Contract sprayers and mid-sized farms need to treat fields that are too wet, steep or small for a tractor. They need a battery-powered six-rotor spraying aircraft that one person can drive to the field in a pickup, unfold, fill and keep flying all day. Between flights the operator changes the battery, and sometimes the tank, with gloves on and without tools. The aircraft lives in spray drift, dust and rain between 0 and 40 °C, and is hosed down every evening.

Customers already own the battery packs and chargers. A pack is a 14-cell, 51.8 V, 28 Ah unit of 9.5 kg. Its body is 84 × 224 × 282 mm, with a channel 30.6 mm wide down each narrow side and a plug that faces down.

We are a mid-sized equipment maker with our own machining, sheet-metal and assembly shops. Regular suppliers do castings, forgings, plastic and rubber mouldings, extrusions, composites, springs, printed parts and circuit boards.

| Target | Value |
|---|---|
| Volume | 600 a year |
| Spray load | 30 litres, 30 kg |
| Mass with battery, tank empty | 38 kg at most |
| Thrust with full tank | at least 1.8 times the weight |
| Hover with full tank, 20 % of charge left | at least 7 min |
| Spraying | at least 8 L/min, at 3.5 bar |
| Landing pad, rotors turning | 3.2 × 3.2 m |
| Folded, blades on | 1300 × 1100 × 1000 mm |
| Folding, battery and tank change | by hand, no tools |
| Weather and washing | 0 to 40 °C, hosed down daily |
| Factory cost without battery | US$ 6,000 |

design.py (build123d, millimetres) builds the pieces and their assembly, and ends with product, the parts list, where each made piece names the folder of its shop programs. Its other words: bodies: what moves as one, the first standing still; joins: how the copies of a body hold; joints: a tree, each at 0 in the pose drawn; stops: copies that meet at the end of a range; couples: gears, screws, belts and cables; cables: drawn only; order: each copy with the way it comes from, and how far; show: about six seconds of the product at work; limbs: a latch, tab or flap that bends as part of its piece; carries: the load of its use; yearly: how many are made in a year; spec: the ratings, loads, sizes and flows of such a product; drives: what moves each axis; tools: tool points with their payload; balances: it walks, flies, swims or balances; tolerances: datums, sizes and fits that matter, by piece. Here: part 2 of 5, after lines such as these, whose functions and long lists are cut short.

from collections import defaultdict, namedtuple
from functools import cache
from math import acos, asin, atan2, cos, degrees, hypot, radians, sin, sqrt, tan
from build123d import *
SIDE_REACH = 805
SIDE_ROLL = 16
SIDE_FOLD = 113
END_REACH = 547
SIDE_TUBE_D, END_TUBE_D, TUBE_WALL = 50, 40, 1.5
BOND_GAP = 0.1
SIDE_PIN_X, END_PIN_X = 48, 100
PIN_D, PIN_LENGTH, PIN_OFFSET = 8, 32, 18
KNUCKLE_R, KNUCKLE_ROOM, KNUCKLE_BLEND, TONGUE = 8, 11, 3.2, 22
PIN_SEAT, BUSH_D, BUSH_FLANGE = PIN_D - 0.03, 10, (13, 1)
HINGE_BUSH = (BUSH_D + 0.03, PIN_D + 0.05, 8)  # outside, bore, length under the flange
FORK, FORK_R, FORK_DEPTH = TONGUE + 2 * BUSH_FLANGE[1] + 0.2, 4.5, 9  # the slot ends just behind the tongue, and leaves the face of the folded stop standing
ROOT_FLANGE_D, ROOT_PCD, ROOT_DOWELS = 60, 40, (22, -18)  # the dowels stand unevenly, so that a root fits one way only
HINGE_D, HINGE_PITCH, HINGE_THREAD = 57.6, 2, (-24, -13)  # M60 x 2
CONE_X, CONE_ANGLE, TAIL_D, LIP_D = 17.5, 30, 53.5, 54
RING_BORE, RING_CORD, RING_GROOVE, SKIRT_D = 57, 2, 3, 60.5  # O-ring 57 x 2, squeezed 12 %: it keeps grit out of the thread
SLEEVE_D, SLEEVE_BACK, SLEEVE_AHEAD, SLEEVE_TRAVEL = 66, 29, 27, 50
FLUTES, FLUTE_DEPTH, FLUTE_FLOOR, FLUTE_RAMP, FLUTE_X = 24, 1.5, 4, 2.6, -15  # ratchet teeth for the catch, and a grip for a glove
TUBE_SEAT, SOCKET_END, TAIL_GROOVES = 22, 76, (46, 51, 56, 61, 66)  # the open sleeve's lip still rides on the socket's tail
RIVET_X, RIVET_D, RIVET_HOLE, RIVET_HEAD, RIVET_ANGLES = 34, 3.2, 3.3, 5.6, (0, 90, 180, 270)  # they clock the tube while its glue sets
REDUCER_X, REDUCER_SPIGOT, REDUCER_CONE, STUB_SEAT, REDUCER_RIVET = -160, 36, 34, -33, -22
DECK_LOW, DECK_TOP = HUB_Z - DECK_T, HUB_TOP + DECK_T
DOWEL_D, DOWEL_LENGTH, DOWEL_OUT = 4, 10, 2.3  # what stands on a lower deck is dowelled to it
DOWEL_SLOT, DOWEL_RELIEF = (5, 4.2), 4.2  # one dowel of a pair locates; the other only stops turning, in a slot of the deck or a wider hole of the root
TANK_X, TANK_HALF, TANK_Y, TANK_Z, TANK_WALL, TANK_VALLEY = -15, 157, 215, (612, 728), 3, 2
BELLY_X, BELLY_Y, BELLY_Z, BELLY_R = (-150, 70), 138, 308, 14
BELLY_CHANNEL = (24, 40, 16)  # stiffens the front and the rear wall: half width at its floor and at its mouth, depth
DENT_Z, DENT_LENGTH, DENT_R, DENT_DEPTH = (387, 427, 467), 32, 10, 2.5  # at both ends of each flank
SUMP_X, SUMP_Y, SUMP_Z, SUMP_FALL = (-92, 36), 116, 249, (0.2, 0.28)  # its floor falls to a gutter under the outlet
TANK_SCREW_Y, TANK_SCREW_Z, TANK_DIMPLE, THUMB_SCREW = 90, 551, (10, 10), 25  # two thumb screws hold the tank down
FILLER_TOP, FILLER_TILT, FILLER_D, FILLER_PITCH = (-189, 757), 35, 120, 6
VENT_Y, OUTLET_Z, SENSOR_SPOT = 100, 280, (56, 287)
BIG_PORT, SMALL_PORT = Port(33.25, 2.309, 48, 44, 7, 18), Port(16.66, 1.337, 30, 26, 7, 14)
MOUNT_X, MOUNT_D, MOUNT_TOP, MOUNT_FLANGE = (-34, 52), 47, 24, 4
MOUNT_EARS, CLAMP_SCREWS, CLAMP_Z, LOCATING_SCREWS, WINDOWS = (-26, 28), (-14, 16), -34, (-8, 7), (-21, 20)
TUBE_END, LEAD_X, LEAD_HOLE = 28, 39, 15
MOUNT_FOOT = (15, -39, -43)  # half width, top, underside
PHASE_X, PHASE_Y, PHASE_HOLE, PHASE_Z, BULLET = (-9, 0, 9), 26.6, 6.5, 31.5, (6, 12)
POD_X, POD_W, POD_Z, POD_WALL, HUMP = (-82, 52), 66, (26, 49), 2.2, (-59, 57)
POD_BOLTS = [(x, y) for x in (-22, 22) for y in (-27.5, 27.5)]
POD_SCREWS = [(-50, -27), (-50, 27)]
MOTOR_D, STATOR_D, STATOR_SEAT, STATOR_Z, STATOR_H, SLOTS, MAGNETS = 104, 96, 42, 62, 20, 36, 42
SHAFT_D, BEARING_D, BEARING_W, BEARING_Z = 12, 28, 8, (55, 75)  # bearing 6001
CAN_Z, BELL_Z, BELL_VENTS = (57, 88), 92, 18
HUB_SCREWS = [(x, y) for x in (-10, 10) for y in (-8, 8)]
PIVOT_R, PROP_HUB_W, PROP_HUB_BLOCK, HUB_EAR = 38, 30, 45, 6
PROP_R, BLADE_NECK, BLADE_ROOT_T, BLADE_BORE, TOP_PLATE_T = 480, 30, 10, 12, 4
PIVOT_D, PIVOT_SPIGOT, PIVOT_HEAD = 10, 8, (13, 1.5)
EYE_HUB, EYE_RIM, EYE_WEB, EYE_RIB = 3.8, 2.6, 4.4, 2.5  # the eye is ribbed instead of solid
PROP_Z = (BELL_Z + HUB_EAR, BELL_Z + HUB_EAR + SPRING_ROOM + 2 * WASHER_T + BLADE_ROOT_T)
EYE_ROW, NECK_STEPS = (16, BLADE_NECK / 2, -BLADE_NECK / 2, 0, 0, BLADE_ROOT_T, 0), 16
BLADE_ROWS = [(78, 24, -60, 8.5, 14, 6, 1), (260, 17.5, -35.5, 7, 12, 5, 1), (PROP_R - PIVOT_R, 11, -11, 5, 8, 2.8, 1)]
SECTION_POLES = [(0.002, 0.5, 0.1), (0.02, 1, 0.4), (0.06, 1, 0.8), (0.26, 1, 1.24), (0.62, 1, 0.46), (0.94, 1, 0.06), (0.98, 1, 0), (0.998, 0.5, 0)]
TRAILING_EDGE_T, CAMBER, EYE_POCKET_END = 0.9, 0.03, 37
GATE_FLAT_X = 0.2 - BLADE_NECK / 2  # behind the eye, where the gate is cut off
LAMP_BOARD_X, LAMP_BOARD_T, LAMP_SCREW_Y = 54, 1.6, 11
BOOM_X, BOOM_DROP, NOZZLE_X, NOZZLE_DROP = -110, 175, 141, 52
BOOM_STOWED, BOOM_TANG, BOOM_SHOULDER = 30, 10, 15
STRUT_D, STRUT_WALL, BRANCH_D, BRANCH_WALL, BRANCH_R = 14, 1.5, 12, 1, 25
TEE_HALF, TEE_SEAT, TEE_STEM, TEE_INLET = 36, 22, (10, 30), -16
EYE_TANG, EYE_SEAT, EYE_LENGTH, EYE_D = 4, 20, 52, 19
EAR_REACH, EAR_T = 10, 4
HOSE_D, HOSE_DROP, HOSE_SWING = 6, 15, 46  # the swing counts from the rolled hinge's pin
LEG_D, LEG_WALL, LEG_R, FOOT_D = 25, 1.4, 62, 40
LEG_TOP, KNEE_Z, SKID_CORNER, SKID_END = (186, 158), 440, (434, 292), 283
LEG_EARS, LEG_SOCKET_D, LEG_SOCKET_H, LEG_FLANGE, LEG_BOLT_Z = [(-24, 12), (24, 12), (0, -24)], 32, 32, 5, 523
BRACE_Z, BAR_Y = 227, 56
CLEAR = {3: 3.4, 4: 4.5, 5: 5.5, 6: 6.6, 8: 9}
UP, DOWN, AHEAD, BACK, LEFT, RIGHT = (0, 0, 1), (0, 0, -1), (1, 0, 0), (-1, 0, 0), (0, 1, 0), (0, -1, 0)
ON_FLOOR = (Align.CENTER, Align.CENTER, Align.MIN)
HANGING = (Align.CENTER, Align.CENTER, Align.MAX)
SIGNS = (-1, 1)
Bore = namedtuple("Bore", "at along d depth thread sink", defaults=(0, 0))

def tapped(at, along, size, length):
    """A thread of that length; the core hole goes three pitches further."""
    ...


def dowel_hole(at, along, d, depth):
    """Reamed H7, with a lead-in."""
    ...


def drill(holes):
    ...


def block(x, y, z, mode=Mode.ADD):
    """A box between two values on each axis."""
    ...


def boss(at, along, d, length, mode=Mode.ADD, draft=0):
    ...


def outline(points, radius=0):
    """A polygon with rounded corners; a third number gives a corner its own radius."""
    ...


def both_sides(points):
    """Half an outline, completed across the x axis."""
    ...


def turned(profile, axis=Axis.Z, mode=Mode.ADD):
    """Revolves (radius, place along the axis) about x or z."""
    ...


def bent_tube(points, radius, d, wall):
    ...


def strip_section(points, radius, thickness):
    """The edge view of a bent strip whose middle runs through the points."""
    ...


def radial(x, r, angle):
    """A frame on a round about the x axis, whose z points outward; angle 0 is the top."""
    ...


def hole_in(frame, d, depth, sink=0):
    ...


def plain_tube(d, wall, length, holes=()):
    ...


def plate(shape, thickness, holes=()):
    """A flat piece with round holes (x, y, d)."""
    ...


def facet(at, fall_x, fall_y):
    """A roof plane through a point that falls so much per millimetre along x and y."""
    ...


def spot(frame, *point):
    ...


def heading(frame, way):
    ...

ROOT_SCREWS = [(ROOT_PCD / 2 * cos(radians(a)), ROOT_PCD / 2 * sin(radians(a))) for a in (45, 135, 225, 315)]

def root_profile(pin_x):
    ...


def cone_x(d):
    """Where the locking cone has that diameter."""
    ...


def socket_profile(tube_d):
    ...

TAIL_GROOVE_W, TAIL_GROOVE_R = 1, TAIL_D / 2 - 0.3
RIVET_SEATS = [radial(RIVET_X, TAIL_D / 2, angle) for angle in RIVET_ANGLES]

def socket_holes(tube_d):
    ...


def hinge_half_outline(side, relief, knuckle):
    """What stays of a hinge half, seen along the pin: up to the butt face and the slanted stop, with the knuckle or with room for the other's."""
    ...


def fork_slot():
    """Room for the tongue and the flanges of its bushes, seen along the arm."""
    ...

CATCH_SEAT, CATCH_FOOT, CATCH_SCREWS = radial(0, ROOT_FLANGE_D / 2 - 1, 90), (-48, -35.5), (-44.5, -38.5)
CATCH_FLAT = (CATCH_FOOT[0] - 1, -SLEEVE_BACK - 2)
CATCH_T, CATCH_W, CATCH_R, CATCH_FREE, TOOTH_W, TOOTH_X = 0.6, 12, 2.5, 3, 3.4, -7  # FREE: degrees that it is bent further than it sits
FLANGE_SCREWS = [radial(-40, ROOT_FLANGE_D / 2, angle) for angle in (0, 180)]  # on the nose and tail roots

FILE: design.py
def root_holes(pin_x):
    holes = [tapped((-pin_x, y, z), AHEAD, 5, 15) for y, z in ROOT_SCREWS] + [dowel_hole((-pin_x, y, 0), AHEAD, d, 7) for y, d in zip(ROOT_DOWELS, (DOWEL_RELIEF, DOWEL_D))]
    holes += [tapped(spot(CATCH_SEAT, x, 0, 0), heading(CATCH_SEAT, DOWN), 3, 6.5) for x in CATCH_SCREWS]
    return holes + [tapped(at.position, heading(at, DOWN), 4, 7.5) for at in FLANGE_SCREWS * (pin_x == END_PIN_X)]


def pin_hole(d, length):
    """For the hinge's pin or bush, with a lead-in at each end."""
    return [Bore((0, PIN_OFFSET, s * length / 2), (0, 0, -s), d, length, sink=d + 0.8) for s in SIGNS]


ROOT_RELIEF = SIDE_FOLD / 2


def make_hinge_root(pin_x):
    with BuildPart() as root:
        turned(root_profile(pin_x), Axis.X)
        extrude(hinge_half_outline(-1, ROOT_RELIEF, True), 40, both=True, mode=Mode.INTERSECT)
        for s in SIGNS:
            boss((0, PIN_OFFSET, s * PIN_LENGTH / 2), (0, 0, s), 2 * KNUCKLE_ROOM, 20, Mode.SUBTRACT)
        extrude(Plane.YZ * fork_slot(), FORK_DEPTH, both=True, mode=Mode.SUBTRACT)
        block(CATCH_FLAT, (CATCH_SEAT.position.Y, -40), (-20, 20), Mode.SUBTRACT)
        drill(root_holes(pin_x) + pin_hole(PIN_SEAT, PIN_LENGTH))
    return root.part


def make_hinge_socket(tube_d, fold):
    with BuildPart() as room:
        extrude(hinge_half_outline(1, fold - ROOT_RELIEF, False), 40, both=True)
        extrude(hinge_half_outline(1, fold - ROOT_RELIEF, True), TONGUE / 2, both=True)
    with BuildPart() as socket:
        turned(socket_profile(tube_d), Axis.X)
        add(room.part, mode=Mode.INTERSECT)
        for x in TAIL_GROOVES:
            turned([(r, x + s * TAIL_GROOVE_W / 2) for s in SIGNS for r in (TAIL_GROOVE_R, HINGE_D)[::s]], Axis.X, Mode.SUBTRACT)
        drill(socket_holes(tube_d) + pin_hole(BUSH_D, TONGUE))
    return socket.part


def bush_profile(outside, inside, length):
    r, bore = outside / 2, inside / 2
    return [(bore, 0), (r - 0.3, 0), (r, 0.3), (r, length - 0.3), (r - 0.3, length), (bore, length)]


def hinge_bush_profile():
    """z = 0 is the face of the tongue."""
    (outside, inside, length), (flange, thickness) = HINGE_BUSH, BUSH_FLANGE
    r, bore = outside / 2, inside / 2
    return [(bore, -length), (r - 0.3, -length), (r, 0.3 - length), (r, 0), (flange / 2, 0), (flange / 2, thickness), (bore, thickness)]


SLEEVE_CORE, SLEEVE_THREAD, THREAD_RUNOUT = HINGE_D + 0.24, (HINGE_THREAD[0] + 0.5, HINGE_THREAD[1] + 1), 4
FLUTE_R = SLEEVE_D / 2 - FLUTE_DEPTH


def sleeve_section():
    """Seen along the arm. A flute's square flank meets the catch's tooth when the sleeve unscrews; its ramp lifts the tooth when it is tightened."""
    on = lambda r, along: (along, sqrt(r * r - along * along))
    square, ramp = FLUTE_FLOOR / 2, -FLUTE_FLOOR / 2 - FLUTE_RAMP
    flute = [on(FLUTE_R, square), (square, SLEEVE_D), (ramp, SLEEVE_D), on(SLEEVE_D / 2, ramp), on(FLUTE_R, -square)]
    with BuildSketch() as shape:
        Circle(SLEEVE_D / 2)
        with PolarLocations(0, FLUTES):
            add(outline(flute), mode=Mode.SUBTRACT)
        Circle(LIP_D / 2 - 1, mode=Mode.SUBTRACT)
    return shape.sketch


def sleeve_profile():
    """What the lathe leaves of the section."""
    r, ring, skirt, core, lip, (start, end) = SLEEVE_D / 2 + 0.2, FLUTE_R - 0.1, SKIRT_D / 2, SLEEVE_CORE / 2, LIP_D / 2, SLEEVE_THREAD
    outside = [(ring - 0.3, -SLEEVE_BACK), (ring, 0.3 - SLEEVE_BACK), (ring, FLUTE_X), (r, FLUTE_X + 3), (r, SLEEVE_AHEAD - 9), (ring, SLEEVE_AHEAD - 6), (ring, SLEEVE_AHEAD - 1.5), (ring - 1.5, SLEEVE_AHEAD)]
    thread = [(core, end + THREAD_RUNOUT), (skirt, end + THREAD_RUNOUT), (skirt, end), (ROOT_FLANGE_D / 2, end), (ROOT_FLANGE_D / 2, start)]
    return [*outside, (lip, SLEEVE_AHEAD), (lip, cone_x(LIP_D)), (core, cone_x(SLEEVE_CORE)), *thread, (skirt, start), (skirt, 1 - SLEEVE_BACK), (skirt + 0.4, -SLEEVE_BACK)]


def make_lock_sleeve():
    with BuildPart() as sleeve:
        extrude(Plane.YZ * sleeve_section(), SLEEVE_BACK, both=True)
        turned(sleeve_profile(), Axis.X, Mode.INTERSECT)
    return sleeve.part


def reducer_profile():
    spigot, bore, ledge = SIDE_TUBE_D / 2 - TUBE_WALL - BOND_GAP / 2, (END_TUBE_D + BOND_GAP) / 2, END_TUBE_D / 2 - TUBE_WALL
    return [(ledge, -REDUCER_SPIGOT), (spigot - 0.6, -REDUCER_SPIGOT), (spigot, 0.6 - REDUCER_SPIGOT), (spigot, 0), (SIDE_TUBE_D / 2, 0), (SIDE_TUBE_D / 2, 4),
            (bore + 1.4, REDUCER_CONE), (bore + 0.4, REDUCER_CONE), (bore, REDUCER_CONE - 0.4), (bore, STUB_SEAT), (ledge, STUB_SEAT)]


def reducer_hole(x=0, roll=0):
    return hole_in(radial(x + REDUCER_RIVET, SIDE_TUBE_D / 2, 180 + roll), RIVET_HOLE, 9)


def make_reducer():
    with BuildPart() as reducer:
        turned(reducer_profile(), Axis.X)
        drill([reducer_hole()])
    return reducer.part


def make_turned(profile, axis=Axis.Z):
    with BuildPart() as part:
        turned(profile, axis)
    return part.part


# The leaf rises over the sleeve's rim, dips its tooth into a flute, and ends in a tab for a finger
CATCH_RISE, TOOTH_Z = SLEEVE_D / 2 + 2 - CATCH_SEAT.position.length, FLUTE_R - CATCH_SEAT.position.length - 0.6
CATCH_PATH = [(CATCH_FOOT[0], CATCH_T / 2), (CATCH_FOOT[1] + 1.5, CATCH_T / 2), (-SLEEVE_BACK, CATCH_RISE), (TOOTH_X - 5, CATCH_RISE), (TOOTH_X, TOOTH_Z), (TOOTH_X + 10, TOOTH_Z + 7.5)]
CATCH_TAPER = (3 - SLEEVE_BACK, TOOTH_X - 7)


def catch_outline(wide, narrow, end):
    """Seen from above; it narrows to the tooth's width."""
    return outline(both_sides([(CATCH_FOOT[0], CATCH_W / 2), (wide, CATCH_W / 2), (narrow, TOOTH_W / 2), (end, TOOTH_W / 2)]))


def make_sleeve_catch():
    with BuildPart() as part:
        extrude(Plane.XZ * strip_section(CATCH_PATH, CATCH_R, CATCH_T), CATCH_W / 2, both=True)
        extrude(catch_outline(*CATCH_TAPER, TOOTH_X + 12), 20, both=True, mode=Mode.INTERSECT)
        drill([Bore((x, 0, 1), DOWN, CLEAR[3], 2) for x in CATCH_SCREWS])
    return part.part


SIDE_TUBE = SIDE_REACH + REDUCER_X - SIDE_PIN_X - TUBE_SEAT
END_TUBE = END_REACH + TUBE_END - END_PIN_X - TUBE_SEAT
STUB_TUBE = TUBE_END - REDUCER_X - STUB_SEAT


def tube_rivet_holes():
    return [hole_in(Pos(-TUBE_SEAT, 0, 0) * at, RIVET_HOLE, 10) for at in RIVET_SEATS]


def make_side_tube():
    return plain_tube(SIDE_TUBE_D, TUBE_WALL, SIDE_TUBE, [*tube_rivet_holes(), reducer_hole(SIDE_TUBE)])


def make_pod_tube(length):
    """The stub has a rivet hole for a left arm and one for a right, which take the hinge's roll out again."""
    rivets = tube_rivet_holes() if length == END_TUBE else [reducer_hole(-STUB_SEAT, s * SIDE_ROLL) for s in SIGNS]
    return plain_tube(END_TUBE_D, TUBE_WALL, length, [*rivets, *[Bore((length - TUBE_END + x, -25, 0), LEFT, 4.2, 50) for x in LOCATING_SCREWS]])


CLIP_W, CLIP_WALL, CLIP_SCREW, CLIP_EARS = 8, 2.2, 5.5, (-6.2, 4)


def hose_clip_hole(tube_d):
    at = (tube_d / 2 + CLIP_SCREW, CLIP_EARS[1] + 0.2, 0)
    return [Bore(at, RIGHT, 1.7, 11.5), Bore(at, RIGHT, 2.4, 3.6)]


def hose_clip_moulding(tube_d):
    """z along the tube, the ears toward +x; on the side arms the hose slides between the ears' hollowed tips."""
    r = tube_d / 2
    with BuildSketch() as shape:
        Circle(r + CLIP_WALL)
        add(outline([(r, CLIP_EARS[0]), (r + CLIP_SCREW + 3.2, CLIP_EARS[0]), (r + CLIP_SCREW + 3.2, CLIP_EARS[1]), (r, CLIP_EARS[1])]))
        if tube_d == SIDE_TUBE_D:
            add(outline(both_sides([(r, 3), (r + HOSE_DROP, 3)])))
            with Locations((r + HOSE_DROP, 0)):
                Circle(HOSE_D / 2 + 2.9)
                Circle(HOSE_D / 2 + 0.6, mode=Mode.SUBTRACT)
        Circle(r, mode=Mode.SUBTRACT)
        Rectangle(80, 1.6, align=(Align.MIN, Align.CENTER), mode=Mode.SUBTRACT)
    with BuildPart() as clip:
        extrude(shape.sketch, CLIP_W / 2, taper=0.6)
        mirror(about=Plane.XY)
    return clip.part


def make_hose_clip(tube_d):
    with BuildPart() as clip:
        add(hose_clip_moulding(tube_d))
        drill(hose_clip_hole(tube_d))
    return clip.part


# ---------------------------------------------------------------- motor pod

EAR_Y, SLIT = 7, 2


def mount_section():
    """Seen along the tube: (y, z), before it is slit."""
    w, under = POD_W / 2, MOUNT_TOP - MOUNT_FLANGE
    with BuildSketch() as shape:
        Circle(MOUNT_D / 2)
        add(outline([(w, under), (w, MOUNT_TOP), (-w, MOUNT_TOP), (-w, under), (-17, under, 2), (-17, 10, 0), (17, 10, 0), (17, under, 2)], 0.8))
        ear = [(EAR_Y, -20, 0), (EAR_Y, MOUNT_FOOT[1], 0.8), MOUNT_FOOT[:2], MOUNT_FOOT[::2]]
        add(outline([*ear, *[(-y, *rest) for y, *rest in ear[::-1]]], 1))
        Circle((END_TUBE_D + 0.06) / 2, mode=Mode.SUBTRACT)
    return shape.sketch


WINDOW_SIZE = (8, 24)


def mount_holes():
    holes = [Bore((x, y, MOUNT_TOP), DOWN, CLEAR[4], MOUNT_FLANGE + 2) for x, y in POD_BOLTS] + [Bore((LEAD_X, 0, MOUNT_TOP), DOWN, LEAD_HOLE, 12)]
    holes += [Bore((x, -EAR_Y, CLAMP_Z), LEFT, CLEAR[4], EAR_Y) for x in CLAMP_SCREWS] + [tapped((x, EAR_Y, CLAMP_Z), RIGHT, 4, EAR_Y + 0.6) for x in CLAMP_SCREWS]
    return holes + [tapped((x, s * MOUNT_D / 2, 0), (0, -s, 0), 4, 5) for x in LOCATING_SCREWS for s in SIGNS]


def flange_corners():
    """What is milled off the flange, so that it follows the housing."""
    with BuildSketch() as shape:
        with Locations((POD_X[1], 0)):
            Rectangle(50, 2 * POD_W)
        add(pod_outline(), mode=Mode.SUBTRACT)
    return shape.sketch


def make_motor_mount():
    with BuildPart() as mount:
        extrude(Plane.YZ.offset(MOUNT_X[0]) * mount_section(), MOUNT_X[1] - MOUNT_X[0])
        block(MOUNT_X, (-SLIT / 2, SLIT / 2), (-50, 0), Mode.SUBTRACT)
        for end, ear in zip(MOUNT_X, MOUNT_EARS):
            block((end, ear), (-20, 20), (-MOUNT_D / 2, -50), Mode.SUBTRACT)
        extrude(Pos(0, 0, MOUNT_TOP) * flange_corners(), -MOUNT_FLANGE - 0.5, mode=Mode.SUBTRACT)
        with BuildSketch(Plane.XZ):
            with Locations(*[(x, 0) for x in WINDOWS]):
                SlotOverall(WINDOW_SIZE[1], WINDOW_SIZE[0], rotation=90)
        extrude(amount=30, both=True, mode=Mode.SUBTRACT)
        drill(mount_holes())
    return mount.part


def pod_outline():
    return outline(both_sides([(POD_X[0], POD_W / 2, 6), (POD_X[1] - 13, POD_W / 2, 6), (POD_X[1], POD_W / 2 - 14, 6)]))


def make_pod_plate():
    holes = [*[(x, y, CLEAR[4]) for x, y in POD_BOLTS], *[(x, y, CLEAR[3]) for x, y in POD_SCREWS], (LEAD_X, 0, LEAD_HOLE)]
    return plate(pod_outline(), POD_Z[0] - MOUNT_TOP, holes)


POD_DRAFT = 1.5


def pod_body(inset=0):
    with BuildPart() as body:
        with BuildSketch(Plane.XY.offset(POD_Z[0])):
            add(pod_outline())
            if inset:
                offset(amount=-inset)
        extrude(amount=HUMP[1] - POD_Z[0] - inset, taper=POD_DRAFT)
        step = [(HUMP[0] - inset, HUMP[1] + 1), (HUMP[0] + 3 - inset, POD_Z[1] - inset, 2 + inset), (60, POD_Z[1] - inset), (60, HUMP[1] + 1)]
        extrude(Plane.XZ * outline(step), 50, both=True, mode=Mode.SUBTRACT)
        fillet(body.faces().sort_by(Axis.Z)[-1].edges(), 3 - inset)
    return body.part


def pod_room():
    """The inside of the controller housing, between its bosses."""
    with BuildPart() as room:
        add(pod_body(POD_WALL))
        for x, y in [*POD_BOLTS, *POD_SCREWS]:
            side = 1 if y > 0 else -1
            extrude(Pos(x, 0, POD_Z[0]) * outline([(-3.8, y - side * 3.8, 3.7), (3.8, y - side * 3.8, 3.7), (3.8, side * 40), (-3.8, side * 40)]), 24, taper=-POD_DRAFT, mode=Mode.SUBTRACT)
    return room.part


def pod_holes():
    holes = [Bore((x, y, POD_Z[0]), UP, CLEAR[4], 26) for x, y in POD_BOLTS] + [tapped((x, y, POD_Z[0]), UP, 3, 9) for x, y in POD_SCREWS]
    return holes + [Bore((x, PHASE_Y, POD_Z[1]), DOWN, PHASE_HOLE, 6) for x in PHASE_X]


def make_controller_housing():
    with BuildPart() as housing:
        add(pod_body())
        add(pod_room(), mode=Mode.SUBTRACT)
        drill(pod_holes())
    return housing.part


CONTROLLER_Z = 37


def make_speed_controller():
    roof = POD_Z[1] - POD_WALL
    with BuildPart() as unit:
        extrude(Pos(0, 0, CONTROLLER_Z) * outline(both_sides([(POD_X[0] + 5, 20), (POD_X[1] - 9, 20), (POD_X[1] - 4, 15)])), 2)
        block((-44, 30), (-18, 18), (CONTROLLER_Z + 2, roof))
        with Locations(*[(HUMP[0] - 11, y, CONTROLLER_Z + 2) for y in (-13.5, 0, 13.5)]):
            Cylinder(6.25, 15, align=ON_FLOOR)
        block((-14, 14), (-14, 0), (PHASE_Z - 4, CONTROLLER_Z))
        drill([Bore((x, 0, PHASE_Z), RIGHT, 4, 10) for x in PHASE_X])
    return unit.part


PHASE_SLEEVE_Z = POD_Z[1] - POD_WALL


def make_phase_sleeve():
    """Seals a phase lead where it passes the motor's base and the housing's roof."""
    return make_ring(PHASE_HOLE, 3.6, BASE_FLANGE_Z - PHASE_SLEEVE_Z)


def make_phase_plug():
    return make_turned([(0, -9), (1.5, -9), (2, -8), (2, 0), (BULLET[0] / 2, 0), (BULLET[0] / 2, BULLET[1]), (0, BULLET[1])])


BEARING_TOP, BEARING_SEAT = BEARING_Z[1] + BEARING_W, BEARING_D - 0.02
BASE_FLANGE_Z = POD_Z[1] + 7


def motor_base_profile():
    z, seat, hub = POD_Z[1], BEARING_SEAT / 2, (STATOR_SEAT - 0.06) / 2
    return [(seat + 0.5, z), (40, z), (41, z + 1), (41, BASE_FLANGE_Z - 2.5), (49, BASE_FLANGE_Z - 1.5), (49, BASE_FLANGE_Z), (hub + 2, BASE_FLANGE_Z), (hub + 2, STATOR_Z), (hub, STATOR_Z),
            (hub, BEARING_TOP - 0.6), (hub - 0.6, BEARING_TOP), (seat + 0.4, BEARING_TOP), (seat, BEARING_TOP - 0.4), (seat, BEARING_Z[1]), (12, BEARING_Z[1]),
            (12, BEARING_Z[0] + BEARING_W), (seat, BEARING_Z[0] + BEARING_W), (seat, z + 0.5)]


def motor_base_holes():
    return [*[tapped((x, y, POD_Z[1]), UP, 4, 9) for x, y in POD_BOLTS], *[Bore((x, PHASE_Y, POD_Z[1]), UP, PHASE_HOLE, 11) for x in PHASE_X]]


def make_motor_base():
    with BuildPart() as base:
        turned(motor_base_profile())
        drill(motor_base_holes())
    return base.part


WINDING_Z = STATOR_Z - 4


def make_stator():
    with BuildPart() as stator:
        with BuildSketch(Plane.XY.offset(STATOR_Z)):
            Circle(STATOR_D / 2)
            Circle(STATOR_SEAT / 2, mode=Mode.SUBTRACT)
            with PolarLocations(STATOR_D / 2, SLOTS):
                Rectangle(5, 2, mode=Mode.SUBTRACT)
        extrude(amount=STATOR_H)
        with BuildSketch(Plane.XY.offset(WINDING_Z)):
            Circle(45)
            Circle(24, mode=Mode.SUBTRACT)
        extrude(amount=STATOR_H + 7)
    return stator.part


CAN_BORE = MOTOR_D - 3


def make_magnet_ring():
    with BuildPart() as ring:
        turned([(CAN_BORE / 2, CAN_Z[0]), (MOTOR_D / 2, CAN_Z[0]), (MOTOR_D / 2, CAN_Z[1]), (CAN_BORE / 2, CAN_Z[1])])
        with BuildSketch(Plane.XY.offset(STATOR_Z)):
            with PolarLocations(STATOR_D / 2 + 1.8, MAGNETS):
                Rectangle(2.6, 6)
        extrude(amount=STATOR_H)
    return ring.part


SHAFT_HEAD = (16, 2)
BELL_UNDER, BELL_POCKET = BEARING_TOP + 1.5, (20, 48, 3)  # pocket: from radius, to radius, depth


def bell_profile():
    r, spigot, bore = MOTOR_D / 2, (CAN_BORE - 0.06) / 2, SHAFT_D / 2
    return [(bore, BEARING_TOP), (8, BEARING_TOP), (8, BELL_UNDER), (spigot - 0.4, BELL_UNDER), (spigot, BELL_UNDER + 0.4),
            (spigot, CAN_Z[1]), (r, CAN_Z[1]), (r, CAN_Z[1] + 1.6), (r - 0.6, CAN_Z[1] + 2.2), (24, BELL_Z), (bore + 0.4, BELL_Z), (bore, BELL_Z - 0.4)]


BELL_VENT = (45.5, 9, 3)  # radius, length, width


def bell_holes():
    return [tapped((x, y, BELL_Z), DOWN, 4, 9) for y, x in HUB_SCREWS]


def make_motor_bell():
    with BuildPart() as bell:
        turned(bell_profile())
        with BuildSketch(Plane.XY.offset(BELL_UNDER)):
            Circle(BELL_POCKET[1])
            Circle(BELL_POCKET[0], mode=Mode.SUBTRACT)
        extrude(amount=BELL_POCKET[2], mode=Mode.SUBTRACT)
        with BuildSketch(Plane.XY.offset(BELL_Z)):
            with PolarLocations(BELL_VENT[0], BELL_VENTS):
                SlotOverall(*BELL_VENT[1:], rotation=90)
        extrude(amount=-10, mode=Mode.SUBTRACT)
        drill(bell_holes())
    return bell.part


def shaft_profile():
    r, press, head, top = SHAFT_D / 2, SHAFT_D / 2 + 0.015, SHAFT_HEAD[0] / 2 - 0.02, BELL_Z + SHAFT_HEAD[1]
    end = BEARING_Z[0] + 0.3
    return [(0, end), (r - 0.5, end), (r, end + 0.5), (r, BEARING_TOP), (press, BEARING_TOP + 0.5), (press, BELL_Z), (head, BELL_Z), (head, top - 0.4), (head - 0.4, top), (0, top)]


def shaft_holes():
    return [tapped((0, 0, BEARING_Z[0] + 0.3), UP, 5, 10)]


def make_motor_shaft():
    with BuildPart() as shaft:
        turned(shaft_profile())
        drill(shaft_holes())
    return shaft.part


def spacer_profile():
    length = BEARING_Z[1] - BEARING_Z[0] - BEARING_W
    return [(6.1, 0), (7.7, 0), (8, 0.3), (8, length - 0.3), (7.7, length), (6.1, length)]


RETAINER_T = 2


def make_shaft_retainer():
    with BuildSketch() as disc:
        Circle(8)
    return plate(disc.sketch, RETAINER_T, [(0, 0, CLEAR[5])])


def prop_hub_outline():
    end, w = PIVOT_R + 11, PROP_HUB_W / 2
    return outline([(end, w - 8), (end - 8, w), (8 - end, w), (-end, w - 8), (-end, 8 - w), (8 - end, -w), (end - 8, -w), (end, 8 - w)], 4)


HUB_SCREW_Z, HUB_SEAT = 101, SHAFT_HEAD[1] + 0.5
HUB_COUNTERBORE, PIVOT_SEAT = (8, PROP_Z[1] - HUB_SCREW_Z), PIVOT_HEAD[0] + 0.5


def pivot_holes(z, d, depth):
    return [dowel_hole((s * PIVOT_R, 0, z), UP, d, depth) for s in SIGNS]


def make_prop_hub():
    with BuildPart() as hub:
        extrude(Pos(0, 0, BELL_Z) * prop_hub_outline(), PROP_Z[0] - BELL_Z)
        block((-PROP_HUB_BLOCK / 2, PROP_HUB_BLOCK / 2), (-PROP_HUB_W / 2, PROP_HUB_W / 2), PROP_Z)
        with Locations(*[(x, y, PROP_Z[1]) for x, y in HUB_SCREWS]):
            CounterBoreHole(CLEAR[4] / 2, HUB_COUNTERBORE[0] / 2, HUB_COUNTERBORE[1])
        drill([Bore((0, 0, BELL_Z), UP, SHAFT_HEAD[0], HUB_SEAT), *[Bore((s * PIVOT_R, 0, BELL_Z), UP, PIVOT_SEAT, PIVOT_HEAD[1]) for s in SIGNS]])
        drill(pivot_holes(BELL_Z + PIVOT_HEAD[1], PIVOT_D, HUB_EAR))
    return hub.part


def make_prop_top_plate():
    with BuildPart() as top:
        extrude(prop_hub_outline(), TOP_PLATE_T)
        drill(pivot_holes(0, PIVOT_SPIGOT, TOP_PLATE_T))
    return top.part


PIVOT_TOP = PROP_Z[1] + TOP_PLATE_T - 0.1  # its screw draws the top plate down on its shoulder
PIVOT_THREAD = tapped((0, 0, PIVOT_TOP), DOWN, 5, 11)


def pivot_profile():
    head, press, run, spigot, seat = PIVOT_HEAD[0] / 2, PIVOT_D / 2 + 0.015, PIVOT_D / 2 - 0.025, PIVOT_SPIGOT / 2 - 0.01, BELL_Z + PIVOT_HEAD[1]
    return [(0, BELL_Z), (head - 0.3, BELL_Z), (head, BELL_Z + 0.3), (head, seat), (press, seat), (press, PROP_Z[0] - 0.5), (run, PROP_Z[0]), (run, PROP_Z[1] - 0.2), (run - 0.2, PROP_Z[1]),
            (spigot, PROP_Z[1]), (spigot, PIVOT_TOP - 0.4), (spigot - 0.4, PIVOT_TOP), (0, PIVOT_TOP)]


def make_pivot_pin():
    with BuildPart() as pin:
        turned(pivot_profile())
        drill([PIVOT_THREAD])
    return pin.part


BLADE_CORNER = (PIVOT_R - PROP_HUB_BLOCK / 2, PROP_HUB_W / 2)
BLADE_FOLD = 180 - degrees(atan2(BLADE_CORNER[1], BLADE_CORNER[0]) + asin(BLADE_NECK / 2 / hypot(*BLADE_CORNER)))


def neck_rows():
    """From the eye to the widest chord; every size leaves the eye without a kink."""
    rows = []
    for u in (k / NECK_STEPS for k in range(NECK_STEPS + 1)):
        flare, thin, foil = u * u * (2 - u), *[1 - (1 - u) ** n * (1 + n * u) for n in (9, 5)]
        rows.append([a + (b - a) * share for a, b, share in zip(EYE_ROW, BLADE_ROWS[0], (u, *[flare] * 4, thin, foil))])
    return rows


def blade_curves(row, hand):
    """Upper and lower curve of a blade's section, from the leading to the trailing edge. Hand 1 turns anticlockwise seen from above."""
    x, lead, trail, height, pitch, thick, foil = row
    chord = lead - trail
    middle = lambda share: height + chord * share * (4 * CAMBER * foil * (1 - share) - tan(radians(pitch)))
    halves = [(share, (TRAILING_EDGE_T + (thick - TRAILING_EDGE_T) * (a + foil * (b - a))) / 2) for share, a, b in SECTION_POLES]
    poles = lambda s: [(x, hand * (lead - share * chord), middle(share) + s * half) for share, half in [(0, 0), *halves, (1, 0)]]
    return [Edge.make_bspline(poles(s), [0] * 3 + list(range(len(halves))) + [len(halves) - 1] * 3, 3) for s in (1, -1)]


def blade_eye():
    section = Face(Wire(blade_curves((0, *EYE_ROW[1:]), 1)))
    with BuildPart() as eye:
        revolve(section.split(Plane.XZ, Keep.BOTTOM), Axis.Z, 180)
        extrude(section, EYE_ROW[0], dir=AHEAD)
        split(bisect_by=Plane.YZ.offset(GATE_FLAT_X), keep=Keep.TOP)
    return eye.part


def blade_root_hollows():
    """The shallow pockets in both faces that keep the walls of eye and neck even."""
    r = BLADE_NECK / 2 - EYE_RIM
    with BuildSketch() as cells:
        Circle(r)
        Rectangle(EYE_POCKET_END, 2 * r, align=(Align.MIN, Align.CENTER))
        Circle(BLADE_BORE / 2 + EYE_HUB, mode=Mode.SUBTRACT)
        for angle in (0, 90):
            Rectangle(4 * BLADE_NECK, EYE_RIB, rotation=angle, mode=Mode.SUBTRACT)
        fillet(cells.vertices().group_by(Axis.X)[-1], 5)
    with BuildPart() as hollows:
        for cell in cells.faces():
            extrude(Pos(0, 0, EYE_WEB / 2) * cell, BLADE_ROOT_T / 2, taper=-2)
        mirror(about=Plane.XY)
    return hollows.part

def make_blade(hand):
    """Eye, neck and blade run into each other without a step."""
    eye, hollows = blade_eye(), blade_root_hollows()
    with BuildPart() as blade:
        add(eye)
        for rows in (neck_rows(), BLADE_ROWS):
            loft([Face(Wire(blade_curves(row, hand))) for row in rows])
        add(hollows, mode=Mode.SUBTRACT)
        Hole(BLADE_BORE / 2)
    return blade.part


LAMP_SPIGOT, LAMP_TIP, LAMP_WALL = 5, 70, 2
LAMP_POST_X = LAMP_BOARD_X + LAMP_BOARD_T


def lamp_room():
    bore, start, end = END_TUBE_D / 2 - LAMP_WALL, MOUNT_X[1] - LAMP_SPIGOT, LAMP_TIP - LAMP_WALL
    with BuildPart() as room:
        turned([(0, start), (bore, start), (bore - 0.5, end - 5), (bore - 5, end), (0, end)], Axis.X)
        for s in SIGNS:
            boss((end, s * LAMP_SCREW_Y, 0), BACK, 5.2, end - LAMP_POST_X, Mode.SUBTRACT, draft=1)
            boss((LAMP_POST_X, s * LAMP_SCREW_Y, 0), AHEAD, 1.8, 11, draft=0.6)
    return room.part


def lamp_body():
    r, end = END_TUBE_D / 2, MOUNT_X[1]
    with BuildPart() as body:
        turned([(0, end - LAMP_SPIGOT), (r - 0.08, end - LAMP_SPIGOT), (r, end), (MOUNT_D / 2, end), (MOUNT_D / 2 - 0.04, end + 2), (r, end + 2), (r - 0.4, LAMP_TIP - 6), (r - 6, LAMP_TIP), (0, LAMP_TIP)], Axis.X)
        with BuildSketch(Plane.YZ.offset(end + 2)):
            with PolarLocations(r + 1, 8, start_angle=22.5):
                Rectangle(4, 2)
        extrude(amount=9, taper=1.5)
        with BuildSketch(Plane.YZ.offset(end)):  # lug for a hose
            with Locations((0, -r - 9)):
                SlotOverall(16, 13, rotation=90)
        extrude(amount=2)
    return body.part


def make_lamp_lens():
    body, room = lamp_body(), lamp_room()
    with BuildPart() as lens:
        add(body)
        add(room, mode=Mode.SUBTRACT)
    return lens.part


LAMP_BOARD_D, LAMP_LEAD = 33, (2.1, 11)


def make_lamp_board():
    with BuildSketch() as disc:
        Circle(LAMP_BOARD_D / 2)
    return plate(disc.sketch, LAMP_BOARD_T, [(s * LAMP_SCREW_Y, 0, 2.4) for s in SIGNS])


# ---------------------------------------------------------------- clamps, struts, booms and legs

LUG_Y, LUG_R = END_TUBE_D / 2 + EAR_REACH, 6.5


def clamp_section(kind):
    """The ears point to +x, the boom's lug to +y; it is slit afterwards."""
    r, slit = CLAMPS[kind][0] / 2, CLAMPS[kind][1]
    with BuildSketch() as shape:
        Circle(r + 2.5)
        if kind == "boom":
            with Locations((0, LUG_Y)):
                Circle(LUG_R)
                Rectangle(2 * LUG_R, EAR_REACH + 2, align=(Align.CENTER, Align.MAX))
                Circle(CLEAR[5] / 2, mode=Mode.SUBTRACT)
        add(outline(both_sides([(r * 0.5, slit / 2 + EAR_T, 0), (r + EAR_REACH + 5.5, slit / 2 + EAR_T, 1.5)])))
        Circle(r + 0.03, mode=Mode.SUBTRACT)
    return shape.sketch


# Clamps: tube, slit, length, where the screws stand along the tube
CLAMPS = {"boom": (END_TUBE_D, 2, 30, (0,)), "leg": (LEG_D, EYE_TANG, 26, (0,)), "bar": (STRUT_D, 2, 16, (0,)), "skid": (LEG_D, 2, 28, (-7, 7))}


def clamp_holes(kind):
    tube_d, slit, _, screws = CLAMPS[kind]
    return [Bore((tube_d / 2 + EAR_REACH, slit / 2 + EAR_T, z), RIGHT, CLEAR[4], slit + 2 * EAR_T + 2) for z in screws]


def make_clamp(kind):
    tube_d, slit, length, _ = CLAMPS[kind]
    with BuildPart() as clamp:
        extrude(clamp_section(kind), length / 2, both=True)
        block((0, 80), (-slit / 2, slit / 2), (-length, length), Mode.SUBTRACT)
        if kind == "boom":
            block((-10, 10), (tube_d / 2 + 2.5, 50), (-length, BOOM_TANG / 2), Mode.SUBTRACT)
        drill(clamp_holes(kind))
    return clamp.part


BACK_EAR = LEG_D / 2 + 7


def brace_clamp_section():
    """One of two halves, since a ring would not pass the leg's bends."""
    r, gap = LEG_D / 2, EYE_TANG / 2
    with BuildSketch() as shape:
        Circle(r + 2.5)
        add(outline(both_sides([(-BACK_EAR - 4.5, gap + EAR_T), (r + EAR_REACH + 5.5, gap + EAR_T)]), 1.5))
        Circle(r + 0.03, mode=Mode.SUBTRACT)
        add(outline([(-40, 0.5), (0, 0.5), (0, gap), (40, gap), (40, -40), (-40, -40)]), mode=Mode.SUBTRACT)
    return shape.sketch


def brace_clamp_holes():
    hole = clamp_holes("leg")[0]._replace(depth=EAR_T + 4)
    return [hole, hole._replace(at=(-BACK_EAR, *hole.at[1:]))]


def make_brace_clamp_half():
    with BuildPart() as half:
        extrude(brace_clamp_section(), CLAMPS["leg"][2] / 2, both=True)
        drill(brace_clamp_holes())
    return half.part


def strut_eye_body():
    with BuildPart() as eye:
        turned([(0, EYE_SEAT - 5), (5, EYE_SEAT - 5), (EYE_D / 2, EYE_SEAT - 1), (EYE_D / 2, EYE_LENGTH), (0, EYE_LENGTH)], Axis.X)
        with BuildSketch():
            Circle(6.5)
            add(outline(both_sides([(0, 6.5), (EYE_SEAT, 8.5)])))
        extrude(amount=EYE_TANG / 2, both=True)
    return eye.part


def strut_eye_room():
    r = (STRUT_D + BOND_GAP) / 2
    return make_turned([(0, EYE_SEAT - 2.5), (3.5, EYE_SEAT - 2.5), (r - 1.5, EYE_SEAT), (r, EYE_SEAT), (r, EYE_LENGTH - 0.5), (r + 0.5, EYE_LENGTH), (0, EYE_LENGTH)], Axis.X)


def make_strut_eye():
    body, room = strut_eye_body(), strut_eye_room()
    with BuildPart() as eye:
        add(body)
        add(room, mode=Mode.SUBTRACT)
        drill([Bore((0, 0, 3), DOWN, CLEAR[4], 6)])
    return eye.part


def boom_eye_profile():
    r, bore = EYE_D / 2, (STRUT_D + BOND_GAP) / 2
    return [(0, -LUG_R - 0.5), (r, -LUG_R - 0.5), (r, EYE_LENGTH - 0.5), (r - 0.5, EYE_LENGTH), (bore + 0.4, EYE_LENGTH), (bore, EYE_LENGTH - 0.4), (bore, EYE_SEAT), (0, EYE_SEAT)]


def boom_eye_outline():
    with BuildSketch() as shape:
        Circle(LUG_R)
        add(outline(both_sides([(0, LUG_R), (BOOM_SHOULDER, LUG_R, 3.2), (BOOM_SHOULDER, 30), (EYE_LENGTH, 30)])))
    return shape.sketch


def make_boom_eye():
    with BuildPart() as eye:
        turned(boom_eye_profile(), Axis.X)
        extrude(boom_eye_outline(), EYE_D, both=True, mode=Mode.INTERSECT)
        for s in SIGNS:
            block((-EYE_D, BOOM_SHOULDER), (-EYE_D, EYE_D), (s * BOOM_TANG / 2, s * EYE_D), Mode.SUBTRACT)
        drill([Bore((0, 0, BOOM_TANG), DOWN, CLEAR[5], 2 * BOOM_TANG)])
    return eye.part


# The boom swings until the eye's shoulder meets the clamp's ring
SHOULDER_R, CLAMP_R = hypot(BOOM_SHOULDER, EYE_D / 2), END_TUBE_D / 2 + 2.5
BOOM_SWING = 180 - degrees(atan2(EYE_D / 2, BOOM_SHOULDER) + acos((LUG_Y ** 2 + SHOULDER_R ** 2 - CLAMP_R ** 2) / (2 * LUG_Y * SHOULDER_R)))
TEE_INLET_TOP = 20
TEE_PORT = tapped((TEE_INLET, 0, TEE_INLET_TOP), DOWN, 8, 9)


def tee_body():
    with BuildPart() as tee:
        boss((-TEE_HALF, 0, 0), AHEAD, 17, 2 * TEE_HALF)
        boss((0, 0, 0), UP, EYE_D, TEE_STEM[1])
        boss((TEE_INLET, 0, 0), UP, 14, TEE_INLET_TOP)
    return tee.part


def tee_bores():
    """By the way that each core leaves the mould."""
    run = lambda way: [Bore((0, 0, 0), way, BRANCH_D - 2 * BRANCH_WALL, TEE_HALF), Bore(Vector(way) * TEE_SEAT, way, BRANCH_D + BOND_GAP, TEE_HALF - TEE_SEAT)]
    return {AHEAD: run(AHEAD), BACK: run(BACK), UP: [Bore((0, 0, TEE_STEM[0]), UP, STRUT_D + BOND_GAP, TEE_STEM[1] - TEE_STEM[0]), Bore((0, 0, 7), UP, 10, 3), Bore((TEE_INLET, 0, 0), UP, 7, TEE_INLET_TOP)]}


def make_boom_tee():
    body = tee_body()
    with BuildPart() as tee:
        add(body)
        drill([b for bores in tee_bores().values() for b in bores] + [TEE_PORT])
    return tee.part


BRANCH_PATH = [(TEE_SEAT, 0, 0), (NOZZLE_X, 0, 0), (NOZZLE_X, 0, -NOZZLE_DROP - 6)]
BOOM_EYE_Z = -LUG_Y
STEM_LENGTH = BOOM_DROP + BOOM_EYE_Z - EYE_SEAT - TEE_STEM[0]


def make_nozzle_body():
    """z = 0 is its top; the drip valve's cap points to +y."""
    with BuildPart() as body:
        turned([(0, 0), (8.5, 0), (8.5, -5), (12, -6), (12, -10), (9, -11), (9, -30), (0, -30)])
        boss((0, 0, -16), LEFT, 15, 18)
        with BuildSketch(Plane((0, 15, -16), z_dir=LEFT)):
            RegularPolygon(14, 8)
        extrude(amount=13)
        drill([Bore((0, 0, 0), DOWN, BRANCH_D + BOND_GAP, 10), Bore((0, 0, 0), DOWN, 6, 30)])
    return body.part


def make_nozzle_cap():
    with BuildPart() as cap:
        turned([(3, -30), (10, -30), (12, -34), (12, -50), (8, -56), (5, -60), (0.8, -60), (0.8, -56), (3, -54)])
        extrude(Plane.XZ * outline([(-11, -36), (-16, -44), (-16, -58), (-11, -58), (-8, -50)], 1), 2, both=True)
        mirror(about=Plane.YZ)
    return cap.part


def make_push_fitting(hose_d, thread):
    with BuildPart() as fitting:
        with BuildSketch():
            RegularPolygon(hose_d / 2 + 2.5, 6, major_radius=False)
        extrude(amount=6)
        turned([(0, -7), (thread / 2, -7), (thread / 2, 1), (hose_d / 2 + 2.2, 1), (hose_d / 2 + 2.2, 15), (hose_d / 2 + 1, 15), (hose_d / 2 + 1, 17), (hose_d / 2 + 2.5, 17), (hose_d / 2 + 2.5, 18), (0, 18)])
        drill([Bore((0, 0, 18), DOWN, hose_d + 0.2, 13), Bore((0, 0, 18), DOWN, hose_d - 2, 25)])
    return fitting.part


def leg_path(hand=1):
    x, y, z = *SKID_CORNER, FOOT_D / 2
    return [Vector(p[0], hand * p[1], p[2]) for p in ((*LEG_TOP, DECK_LOW), (*LEG_TOP, KNEE_Z), (x, y, z), (SKID_END, y, z))]


def leg_hole(hand):
    return [Bore((LEG_TOP[0], hand * LEG_TOP[1] - LEG_D / 2, LEG_BOLT_Z), LEFT, CLEAR[4], LEG_D + 3)]


def make_leg(hand):
    tube = bent_tube(leg_path(hand), LEG_R, LEG_D, LEG_WALL)
    with BuildPart() as leg:
        add(tube)
        drill(leg_hole(hand))
    return leg.part


def leg_flange_outline():
    rim = LEG_SOCKET_D / 2 + 1.5
    with BuildSketch() as shape:
        Circle(rim)
        for x, y in LEG_EARS:
            with Locations(Rot(0, 0, degrees(atan2(y, x))) * Pos(hypot(x, y) / 2 + 3, 0)):
                SlotOverall(hypot(x, y) + 5, 11)
        fillet([v for v in shape.vertices() if abs(hypot(v.X, v.Y) - rim) < 0.01 and abs(v.Y) > 0.01], 5)
    return shape.sketch


def leg_socket_holes():
    return [*[Bore((x, y, -LEG_FLANGE), UP, CLEAR[4], LEG_FLANGE + 2) for x, y in LEG_EARS], Bore((0, -LEG_SOCKET_D / 2, LEG_BOLT_Z - DECK_LOW), LEFT, CLEAR[4], LEG_SOCKET_D + 3)]


LEG_BORE = LEG_D + 0.1


def make_leg_socket():
    with BuildPart() as socket:
        extrude(leg_flange_outline(), -LEG_FLANGE)
        Cylinder(LEG_SOCKET_D / 2, LEG_SOCKET_H, align=HANGING)
        drill([Bore((0, 0, 0), DOWN, LEG_BORE, LEG_SOCKET_H), *leg_socket_holes()])
    return socket.part


FOOT_ANGLE = (leg_path()[2] - leg_path()[1]).get_angle(leg_path()[3] - leg_path()[2])


def foot_sweep(d):
    """Half a round of that diameter, along the leg's lower bend."""
    with BuildPart() as half:
        with BuildSketch(Plane.XZ.rotated((0, 0, -FOOT_ANGLE / 2))):
            with Locations((LEG_R, 0)):
                Circle(d / 2)
            split(bisect_by=Plane.XZ, keep=Keep.BOTTOM)
        revolve(axis=Axis.Z, revolution_arc=FOOT_ANGLE)
    return half.part


def make_foot_half():
    with BuildPart() as foot:
        add(foot_sweep(FOOT_D))
        add(foot_sweep(LEG_D + BOND_GAP), mode=Mode.SUBTRACT)
    return foot.part


def brace_frame(sx, sy):
    """On a leg at the brace's height: z up the leg, x toward the other side."""
    _, knee, corner, _ = leg_path(sy)
    at = knee + (corner - knee) * ((knee.Z - BRACE_Z) / (knee.Z - corner.Z))
    up = Vector(sx * (knee.X - corner.X), knee.Y - corner.Y, knee.Z - corner.Z).normalized()
    inward = Vector(0, -sy, 0)
    return Plane((sx * at.X, at.Y, at.Z), x_dir=inward - up * inward.dot(up), z_dir=up).location


BRACE_END = spot(brace_frame(1, 1), LEG_D / 2 + EAR_REACH, 0, 0)
BAR_END = BRACE_END.X - STRUT_D / 2 - EAR_REACH
BAR_RISE = CLAMPS["bar"][1] / 2 + EAR_T + EYE_TANG / 2  # the tangs lie on the ears, so that the slit is free to close
STRUTS = {"Brace": 2 * (BRACE_END.Y - EYE_SEAT), "Accessory bar": 2 * (BAR_END - EYE_SEAT), "Tie tube": 2 * (LEG_TOP[0] - EYE_SEAT), "Boom stem": STEM_LENGTH}


# ---------------------------------------------------------------- tank

FILLER = Pos(TANK_X, *FILLER_TOP) * Rot(FILLER_TILT, 0, 0)
VENT = Pos(TANK_X, VENT_Y, TANK_Z[1])
DRAIN = Pos(SUMP_X[0], 0, OUTLET_Z) * Rot(0, -90, 0)
SENSOR = Pos(SUMP_X[0], *SENSOR_SPOT) * Rot(0, -90, 0)  # on the sump, so that it lifts out with the tank
FILLER_NECK = 95
GRIP_H, GRIP_SLOPE = 21, 30
FILLER_MOUTH = Bore(FILLER.position, heading(FILLER, DOWN), FILLER_D - 5, 8)
TANK_PORTS = [hole_in(at, port.spigot, 6) for at, port in ((VENT, BIG_PORT), (DRAIN, BIG_PORT), (SENSOR, SMALL_PORT))]

# The filler's thread: 1.5 of flank overlap and 0.4 of play a side
Thread = namedtuple("Thread", "root tip width foot turns")  # width: at the tip
THREAD_FLANK, CAP_BORE = 15, FILLER_D + 0.8
NECK_RIDGE = Thread(FILLER_D / 2, FILLER_D / 2 + 2, 1.9, -13.5, 1.6)
CAP_GROOVE = Thread(CAP_BORE / 2, NECK_RIDGE.tip + 0.4, 2.5, NECK_RIDGE.foot + 0.25 - FILLER_PITCH, 2.55)


def helix(root, tip, width, foot, turns):
    """A right-hand trapezoidal ridge that starts on +x at the height of its foot."""
    sunk = root - 0.4
    base = width + 2 * (tip - sunk) * tan(radians(THREAD_FLANK))
    with BuildPart() as ridge:
        with BuildLine() as path:
            Helix(FILLER_PITCH, turns * FILLER_PITCH, root, center=(0, 0, foot))
        with BuildSketch(Plane.XZ):
            add(outline([(r, foot + s * w / 2) for s in SIGNS for r, w in [(sunk, base), (tip, width)][::-s]]))
        sweep(path=path.wire(), is_frenet=True)
    return ridge.part


def belly_plan(inset):
    floor, mouth, depth = BELLY_CHANNEL
    wall = lambda x, s: [(x + s * depth, floor, 8), (x, mouth, BELLY_R + 2), (x, BELLY_Y)][::s]
    with BuildSketch() as plan:
        add(outline(both_sides(wall(BELLY_X[0], 1) + wall(BELLY_X[1], -1))))
        if inset:
            offset(amount=-inset, kind=Kind.INTERSECTION)
    return plan.sketch


@cache
def tank_body(inset=0):
    """The tank's outside, or its inside at the wall's thickness."""
    i, (low, top) = inset, TANK_Z
    x, y = TANK_HALF - i, TANK_Y - i
    plan = lambda dx, dy: outline(both_sides([(s * a, b) for s in (1, -1) for a, b in [(x - dx, 152 - 0.4 * i - dy), (102 - 0.4 * i - dx, y - dy)][::s]]), 45 - i)
    with BuildPart() as belly:
        extrude(Pos(0, 0, BELLY_Z + i) * belly_plan(i), low + 30 - BELLY_Z - i)
        fillet([e for e in belly.edges() if e.center().Z < BELLY_Z + 10 or e.center().Z < low and abs(e.center().Y) > BELLY_Y - 10], BELLY_R - i)
        for (end, way), s, z in [(end, s, z) for end in zip(BELLY_X, (AHEAD, BACK)) for s in SIGNS for z in DENT_Z]:
            with Locations(Plane((end, s * (BELLY_Y + DENT_R - DENT_DEPTH), z), x_dir=way, z_dir=(0, 0, s))):
                add(make_turned([(0, 0), (DENT_R + i, 0), (DENT_R + i, DENT_LENGTH - 8), (DENT_R + i - 4, DENT_LENGTH + 4), (0, DENT_LENGTH + 4)], Axis.X), mode=Mode.SUBTRACT)
    with BuildPart() as sump:
        block((SUMP_X[0] + i, SUMP_X[1] - i), (i - SUMP_Y, SUMP_Y - i), (SUMP_Z - 10, BELLY_Z + 20))
        for fall_x in (0, SUMP_FALL[0]):
            for s in SIGNS:
                split(bisect_by=facet((TANK_X, 0, SUMP_Z), -fall_x, s * SUMP_FALL[1]).offset(i), keep=Keep.TOP)
        fillet([e for e in sump.edges() if e.bounding_box().min.Z < BELLY_Z], 5 - i)
    with BuildPart() as recesses:
        for s in SIGNS:
            scoop = Plane((TANK_X + s * 143, 0, top - 22), x_dir=LEFT, z_dir=(s * 0.7, 0, 0.71))
            with BuildSketch(scoop.offset(-i)):
                RectangleRounded(150 + 0.8 * i, 130 + 0.8 * i, 16)
            with BuildSketch(scoop.offset(25 - i)):
                RectangleRounded(200 + 0.8 * i, 180 + 0.8 * i, 41)
            loft()
            fillet(recesses.faces().sort_by_distance(scoop.origin)[0].edges(), 4 + i)
            slope = radians(GRIP_SLOPE)
            with BuildSketch(Plane((TANK_X, s * TANK_Y, low + GRIP_H), x_dir=(-s, 0, 0), z_dir=(0, s * cos(slope), sin(slope)))):
                add(outline([(-62, -44), (62, -44), (32, 0), (-32, 0)], 14))
                if inset:
                    offset(amount=inset)
            extrude(amount=60, both=True)
    with BuildPart() as tank:
        levels = [(low + i, 0, 0), (low + 34, 0, 0), (top - 24 - 0.35 * i, 0, 10), (top - i, 18 - 0.5 * i, 18)]
        loft([Pos(TANK_X, 0, z) * plan(dx, dy) for z, dx, dy in levels], ruled=True)
        fillet(tank.faces().sort_by(Axis.Z)[-1].edges(), 8 - i)
        fillet(tank.faces().sort_by(Axis.Z)[0].edges(), 8 - i)
        add(recesses.part, mode=Mode.SUBTRACT)
        for bulge in (belly, sump):
            add(bulge.part)
            fillet(tank.edges(Select.NEW), TANK_VALLEY + i)
        boss(spot(FILLER, 0, 0, -i), heading(FILLER, DOWN), FILLER_D - 2 * i, FILLER_NECK - 2 * i)
        fillet(tank.edges(Select.NEW), TANK_VALLEY + i)
        for s in SIGNS:
            boss((BELLY_X[1], s * TANK_SCREW_Y, TANK_SCREW_Z), BACK, TANK_DIMPLE[0] + 2 * i, TANK_DIMPLE[1] + i, Mode.SUBTRACT, draft=8)
            for depth, r in ((i, 4 - i), (TANK_DIMPLE[1] + i, 1 + i)):
                fillet(tank.edges().filter_by(GeomType.CIRCLE).sort_by_distance((BELLY_X[1] - depth, s * TANK_SCREW_Y + TANK_DIMPLE[0] / 2 + i, TANK_SCREW_Z))[0], r)
    return tank.part


TICK_DEPTH, TICK_W = 0.5, 2
BELLY_TICKS, SHOULDER_TICKS = (335, 380, 425, 470), (631, 651, 671, 692, 714)  # 2.5 litres apart, from 2.5 and from 20; it holds 30.9 below the filler's lip


@cache
def tank_outside():
    """With the filler's thread, and the level marks, which are shallow enough to shrink clear of the mould."""
    body = tank_body()
    with BuildPart() as ticks:
        for z in BELLY_TICKS:
            block((BELLY_X[0] + 42, BELLY_X[0] + 66), (-BELLY_Y - 1, 8 - BELLY_Y), (z, z + TICK_W))
        for z in SHOULDER_TICKS:
            block((TANK_X - TANK_HALF, TANK_X - 100), (-190, -172), (z, z + TICK_W))
        add(Pos(0, TICK_DEPTH, 0) * body, mode=Mode.SUBTRACT)
    with BuildPart() as tank:
        add(body)
        add(ticks.part, mode=Mode.SUBTRACT)
        add(FILLER * helix(*NECK_RIDGE))
    return tank.part


def make_tank():
    outside, inside = tank_outside(), tank_body(TANK_WALL)
    with BuildPart() as tank:
        add(outside)
        add(inside, mode=Mode.SUBTRACT)
        drill([FILLER_MOUTH, *TANK_PORTS])
    return tank.part


SEAL_T, CAP_SEAL, CAP_WALL, CAP_SKIRT, CAP_DRAFT = 2, 1.6, 2.6, 16, 0.55
SEAL_SPIGOT_R, SPIGOT_BEAD = 55.5, 0.2  # the seal is stretched over a beaded ring
FILLER_SEAL = (FILLER_D + 0.4, 2 * SEAL_SPIGOT_R - 0.4, SEAL_T)
THREAD_RELIEF = (CAP_GROOVE.tip + 0.1, -6.4, -1.9)  # radius, from, to


def filler_cap_halves():
    """The cap's outside, and the room in it as moulded; z = 0 is the neck's rim."""
    r, top, bore = CAP_GROOVE.tip + 2.1, CAP_SEAL + CAP_WALL, CAP_BORE / 2
    with BuildPart() as outside:
        turned([(0, -CAP_SKIRT), (r, -CAP_SKIRT), (r - 0.2, top, 2), (0, top)])
        with BuildSketch(Plane.XY.offset(-CAP_SKIRT)):
            with PolarLocations(r, 24):
                Rectangle(3, 2.2)
        extrude(amount=CAP_SKIRT + 1, taper=1)
        turned([(40, top - 1), (42.5, top - 1), (42, top + 0.6), (40.5, top + 0.6)])
        with BuildSketch(Plane.XY.offset(top - 1)):
            RectangleRounded(108, 18, 6)
        extrude(amount=13, taper=6)
        fillet(outside.faces().sort_by(Axis.Z)[-1].edges(), 3)
        with BuildSketch(Plane.XY.offset(-CAP_SKIRT)):  # eye for a tether
            with Locations(Rot(0, 0, 45) * Pos(r + 5.5, 0)):
                SlotOverall(15, 12)
        extrude(amount=3)
    with BuildPart() as room:
        turned([(0, -CAP_SKIRT), (bore + (CAP_SKIRT + CAP_SEAL) * tan(radians(CAP_DRAFT)), -CAP_SKIRT), (bore, CAP_SEAL), (0, CAP_SEAL)])
        with BuildSketch(Plane.XY.offset(CAP_SEAL)):
            RectangleRounded(103.3, 13.3, 3.6)
        extrude(amount=12, taper=6)
        boss(spot(Rot(0, 0, 45), r + 7.5, 0, -CAP_SKIRT), UP, 5, 3)
        s, low = SEAL_SPIGOT_R, CAP_SEAL - SEAL_T - 0.1
        turned([(s - 1.7, CAP_SEAL), (s + SPIGOT_BEAD, CAP_SEAL), (s, low + 1), (s + SPIGOT_BEAD, low - 0.3), (s - 0.1, low - 1), (s - 1.6, low - 1)], mode=Mode.SUBTRACT)
    return outside.part, room.part


def make_filler_cap():
    (outside, room), groove = filler_cap_halves(), helix(*CAP_GROOVE)
    with BuildPart() as cap:
        add(outside)
        add(room, mode=Mode.SUBTRACT)
        r, low, high = THREAD_RELIEF
        boss((0, 0, low), UP, 2 * r, high - low, Mode.SUBTRACT)
        add(groove, mode=Mode.SUBTRACT)  # cut on the lathe instead of moulded on an unscrewing core
    return cap.part


def make_ring(outer, inner, thickness):
    return make_turned([(inner / 2, 0), (outer / 2, 0), (outer / 2, thickness), (inner / 2, thickness)])


PLUG_LENGTH, SENSOR_LENGTH, PLUG_HEAD, COUPLING_SOCKET, COUPLING_LENGTH = 15, 12, 9, 18, 22
BREATHER_BORE = 4  # lets in as much air as both pumps draw


def make_tank_boss(port):
    """z = 0 is the tank's outside."""
    r, flange, spigot, foot = port.d / 2, port.flange / 2, port.spigot / 2, port.height - port.length
    return make_turned([(r, foot), (spigot - 1, foot), (spigot, foot + 1), (spigot, 0), (flange, 0), (flange, port.height - 1), (flange - 1, port.height), (r, port.height)])


def make_tank_plug(outlet):
    """The breather, or the outlet: its strainer draws from the gutter, and its valve shuts when the hose is uncoupled."""
    r, spigot, port = 24, BIG_PORT.d / 2, PLUG_HEAD + COUPLING_SOCKET
    with BuildPart() as plug:
        turned([(0, -PLUG_LENGTH), (spigot, -PLUG_LENGTH), (spigot, 0), (r, 0), (r, PLUG_HEAD, 2), (0, PLUG_HEAD)])
        with BuildSketch():
            with PolarLocations(r, 16):
                Rectangle(2, 3)
        extrude(amount=PLUG_HEAD - 2)
        boss((0, 0, -PLUG_LENGTH), UP, 24, PLUG_LENGTH + PLUG_HEAD - 3, Mode.SUBTRACT)
        if outlet:
            turned([(0, -56), (14, -56), (14, -PLUG_LENGTH), (13, -PLUG_LENGTH), (13, -55), (0, -55)])
            boss((0, 0, PLUG_HEAD), UP, 20, COUPLING_SOCKET)
            block((-5, 5), (-13, -9), (port - 8, port))  # thumb latch
            drill([Bore((0, 0, port), DOWN, 13, 13), *[Bore((-14, 0, z), AHEAD, 10, 10) for z in (-46, -32)]])
        drill([Bore((0, 0, 0), UP, 10 if outlet else BREATHER_BORE, port)])
    return plug.part


def make_hose_coupling():
    return make_turned([(5, -12), (6, -12), (6.5, -11.5), (6.5, 0), (8.5, 0), (8.5, COUPLING_LENGTH), (6.1, COUPLING_LENGTH), (6.1, COUPLING_LENGTH - 15), (5, COUPLING_LENGTH - 15)])
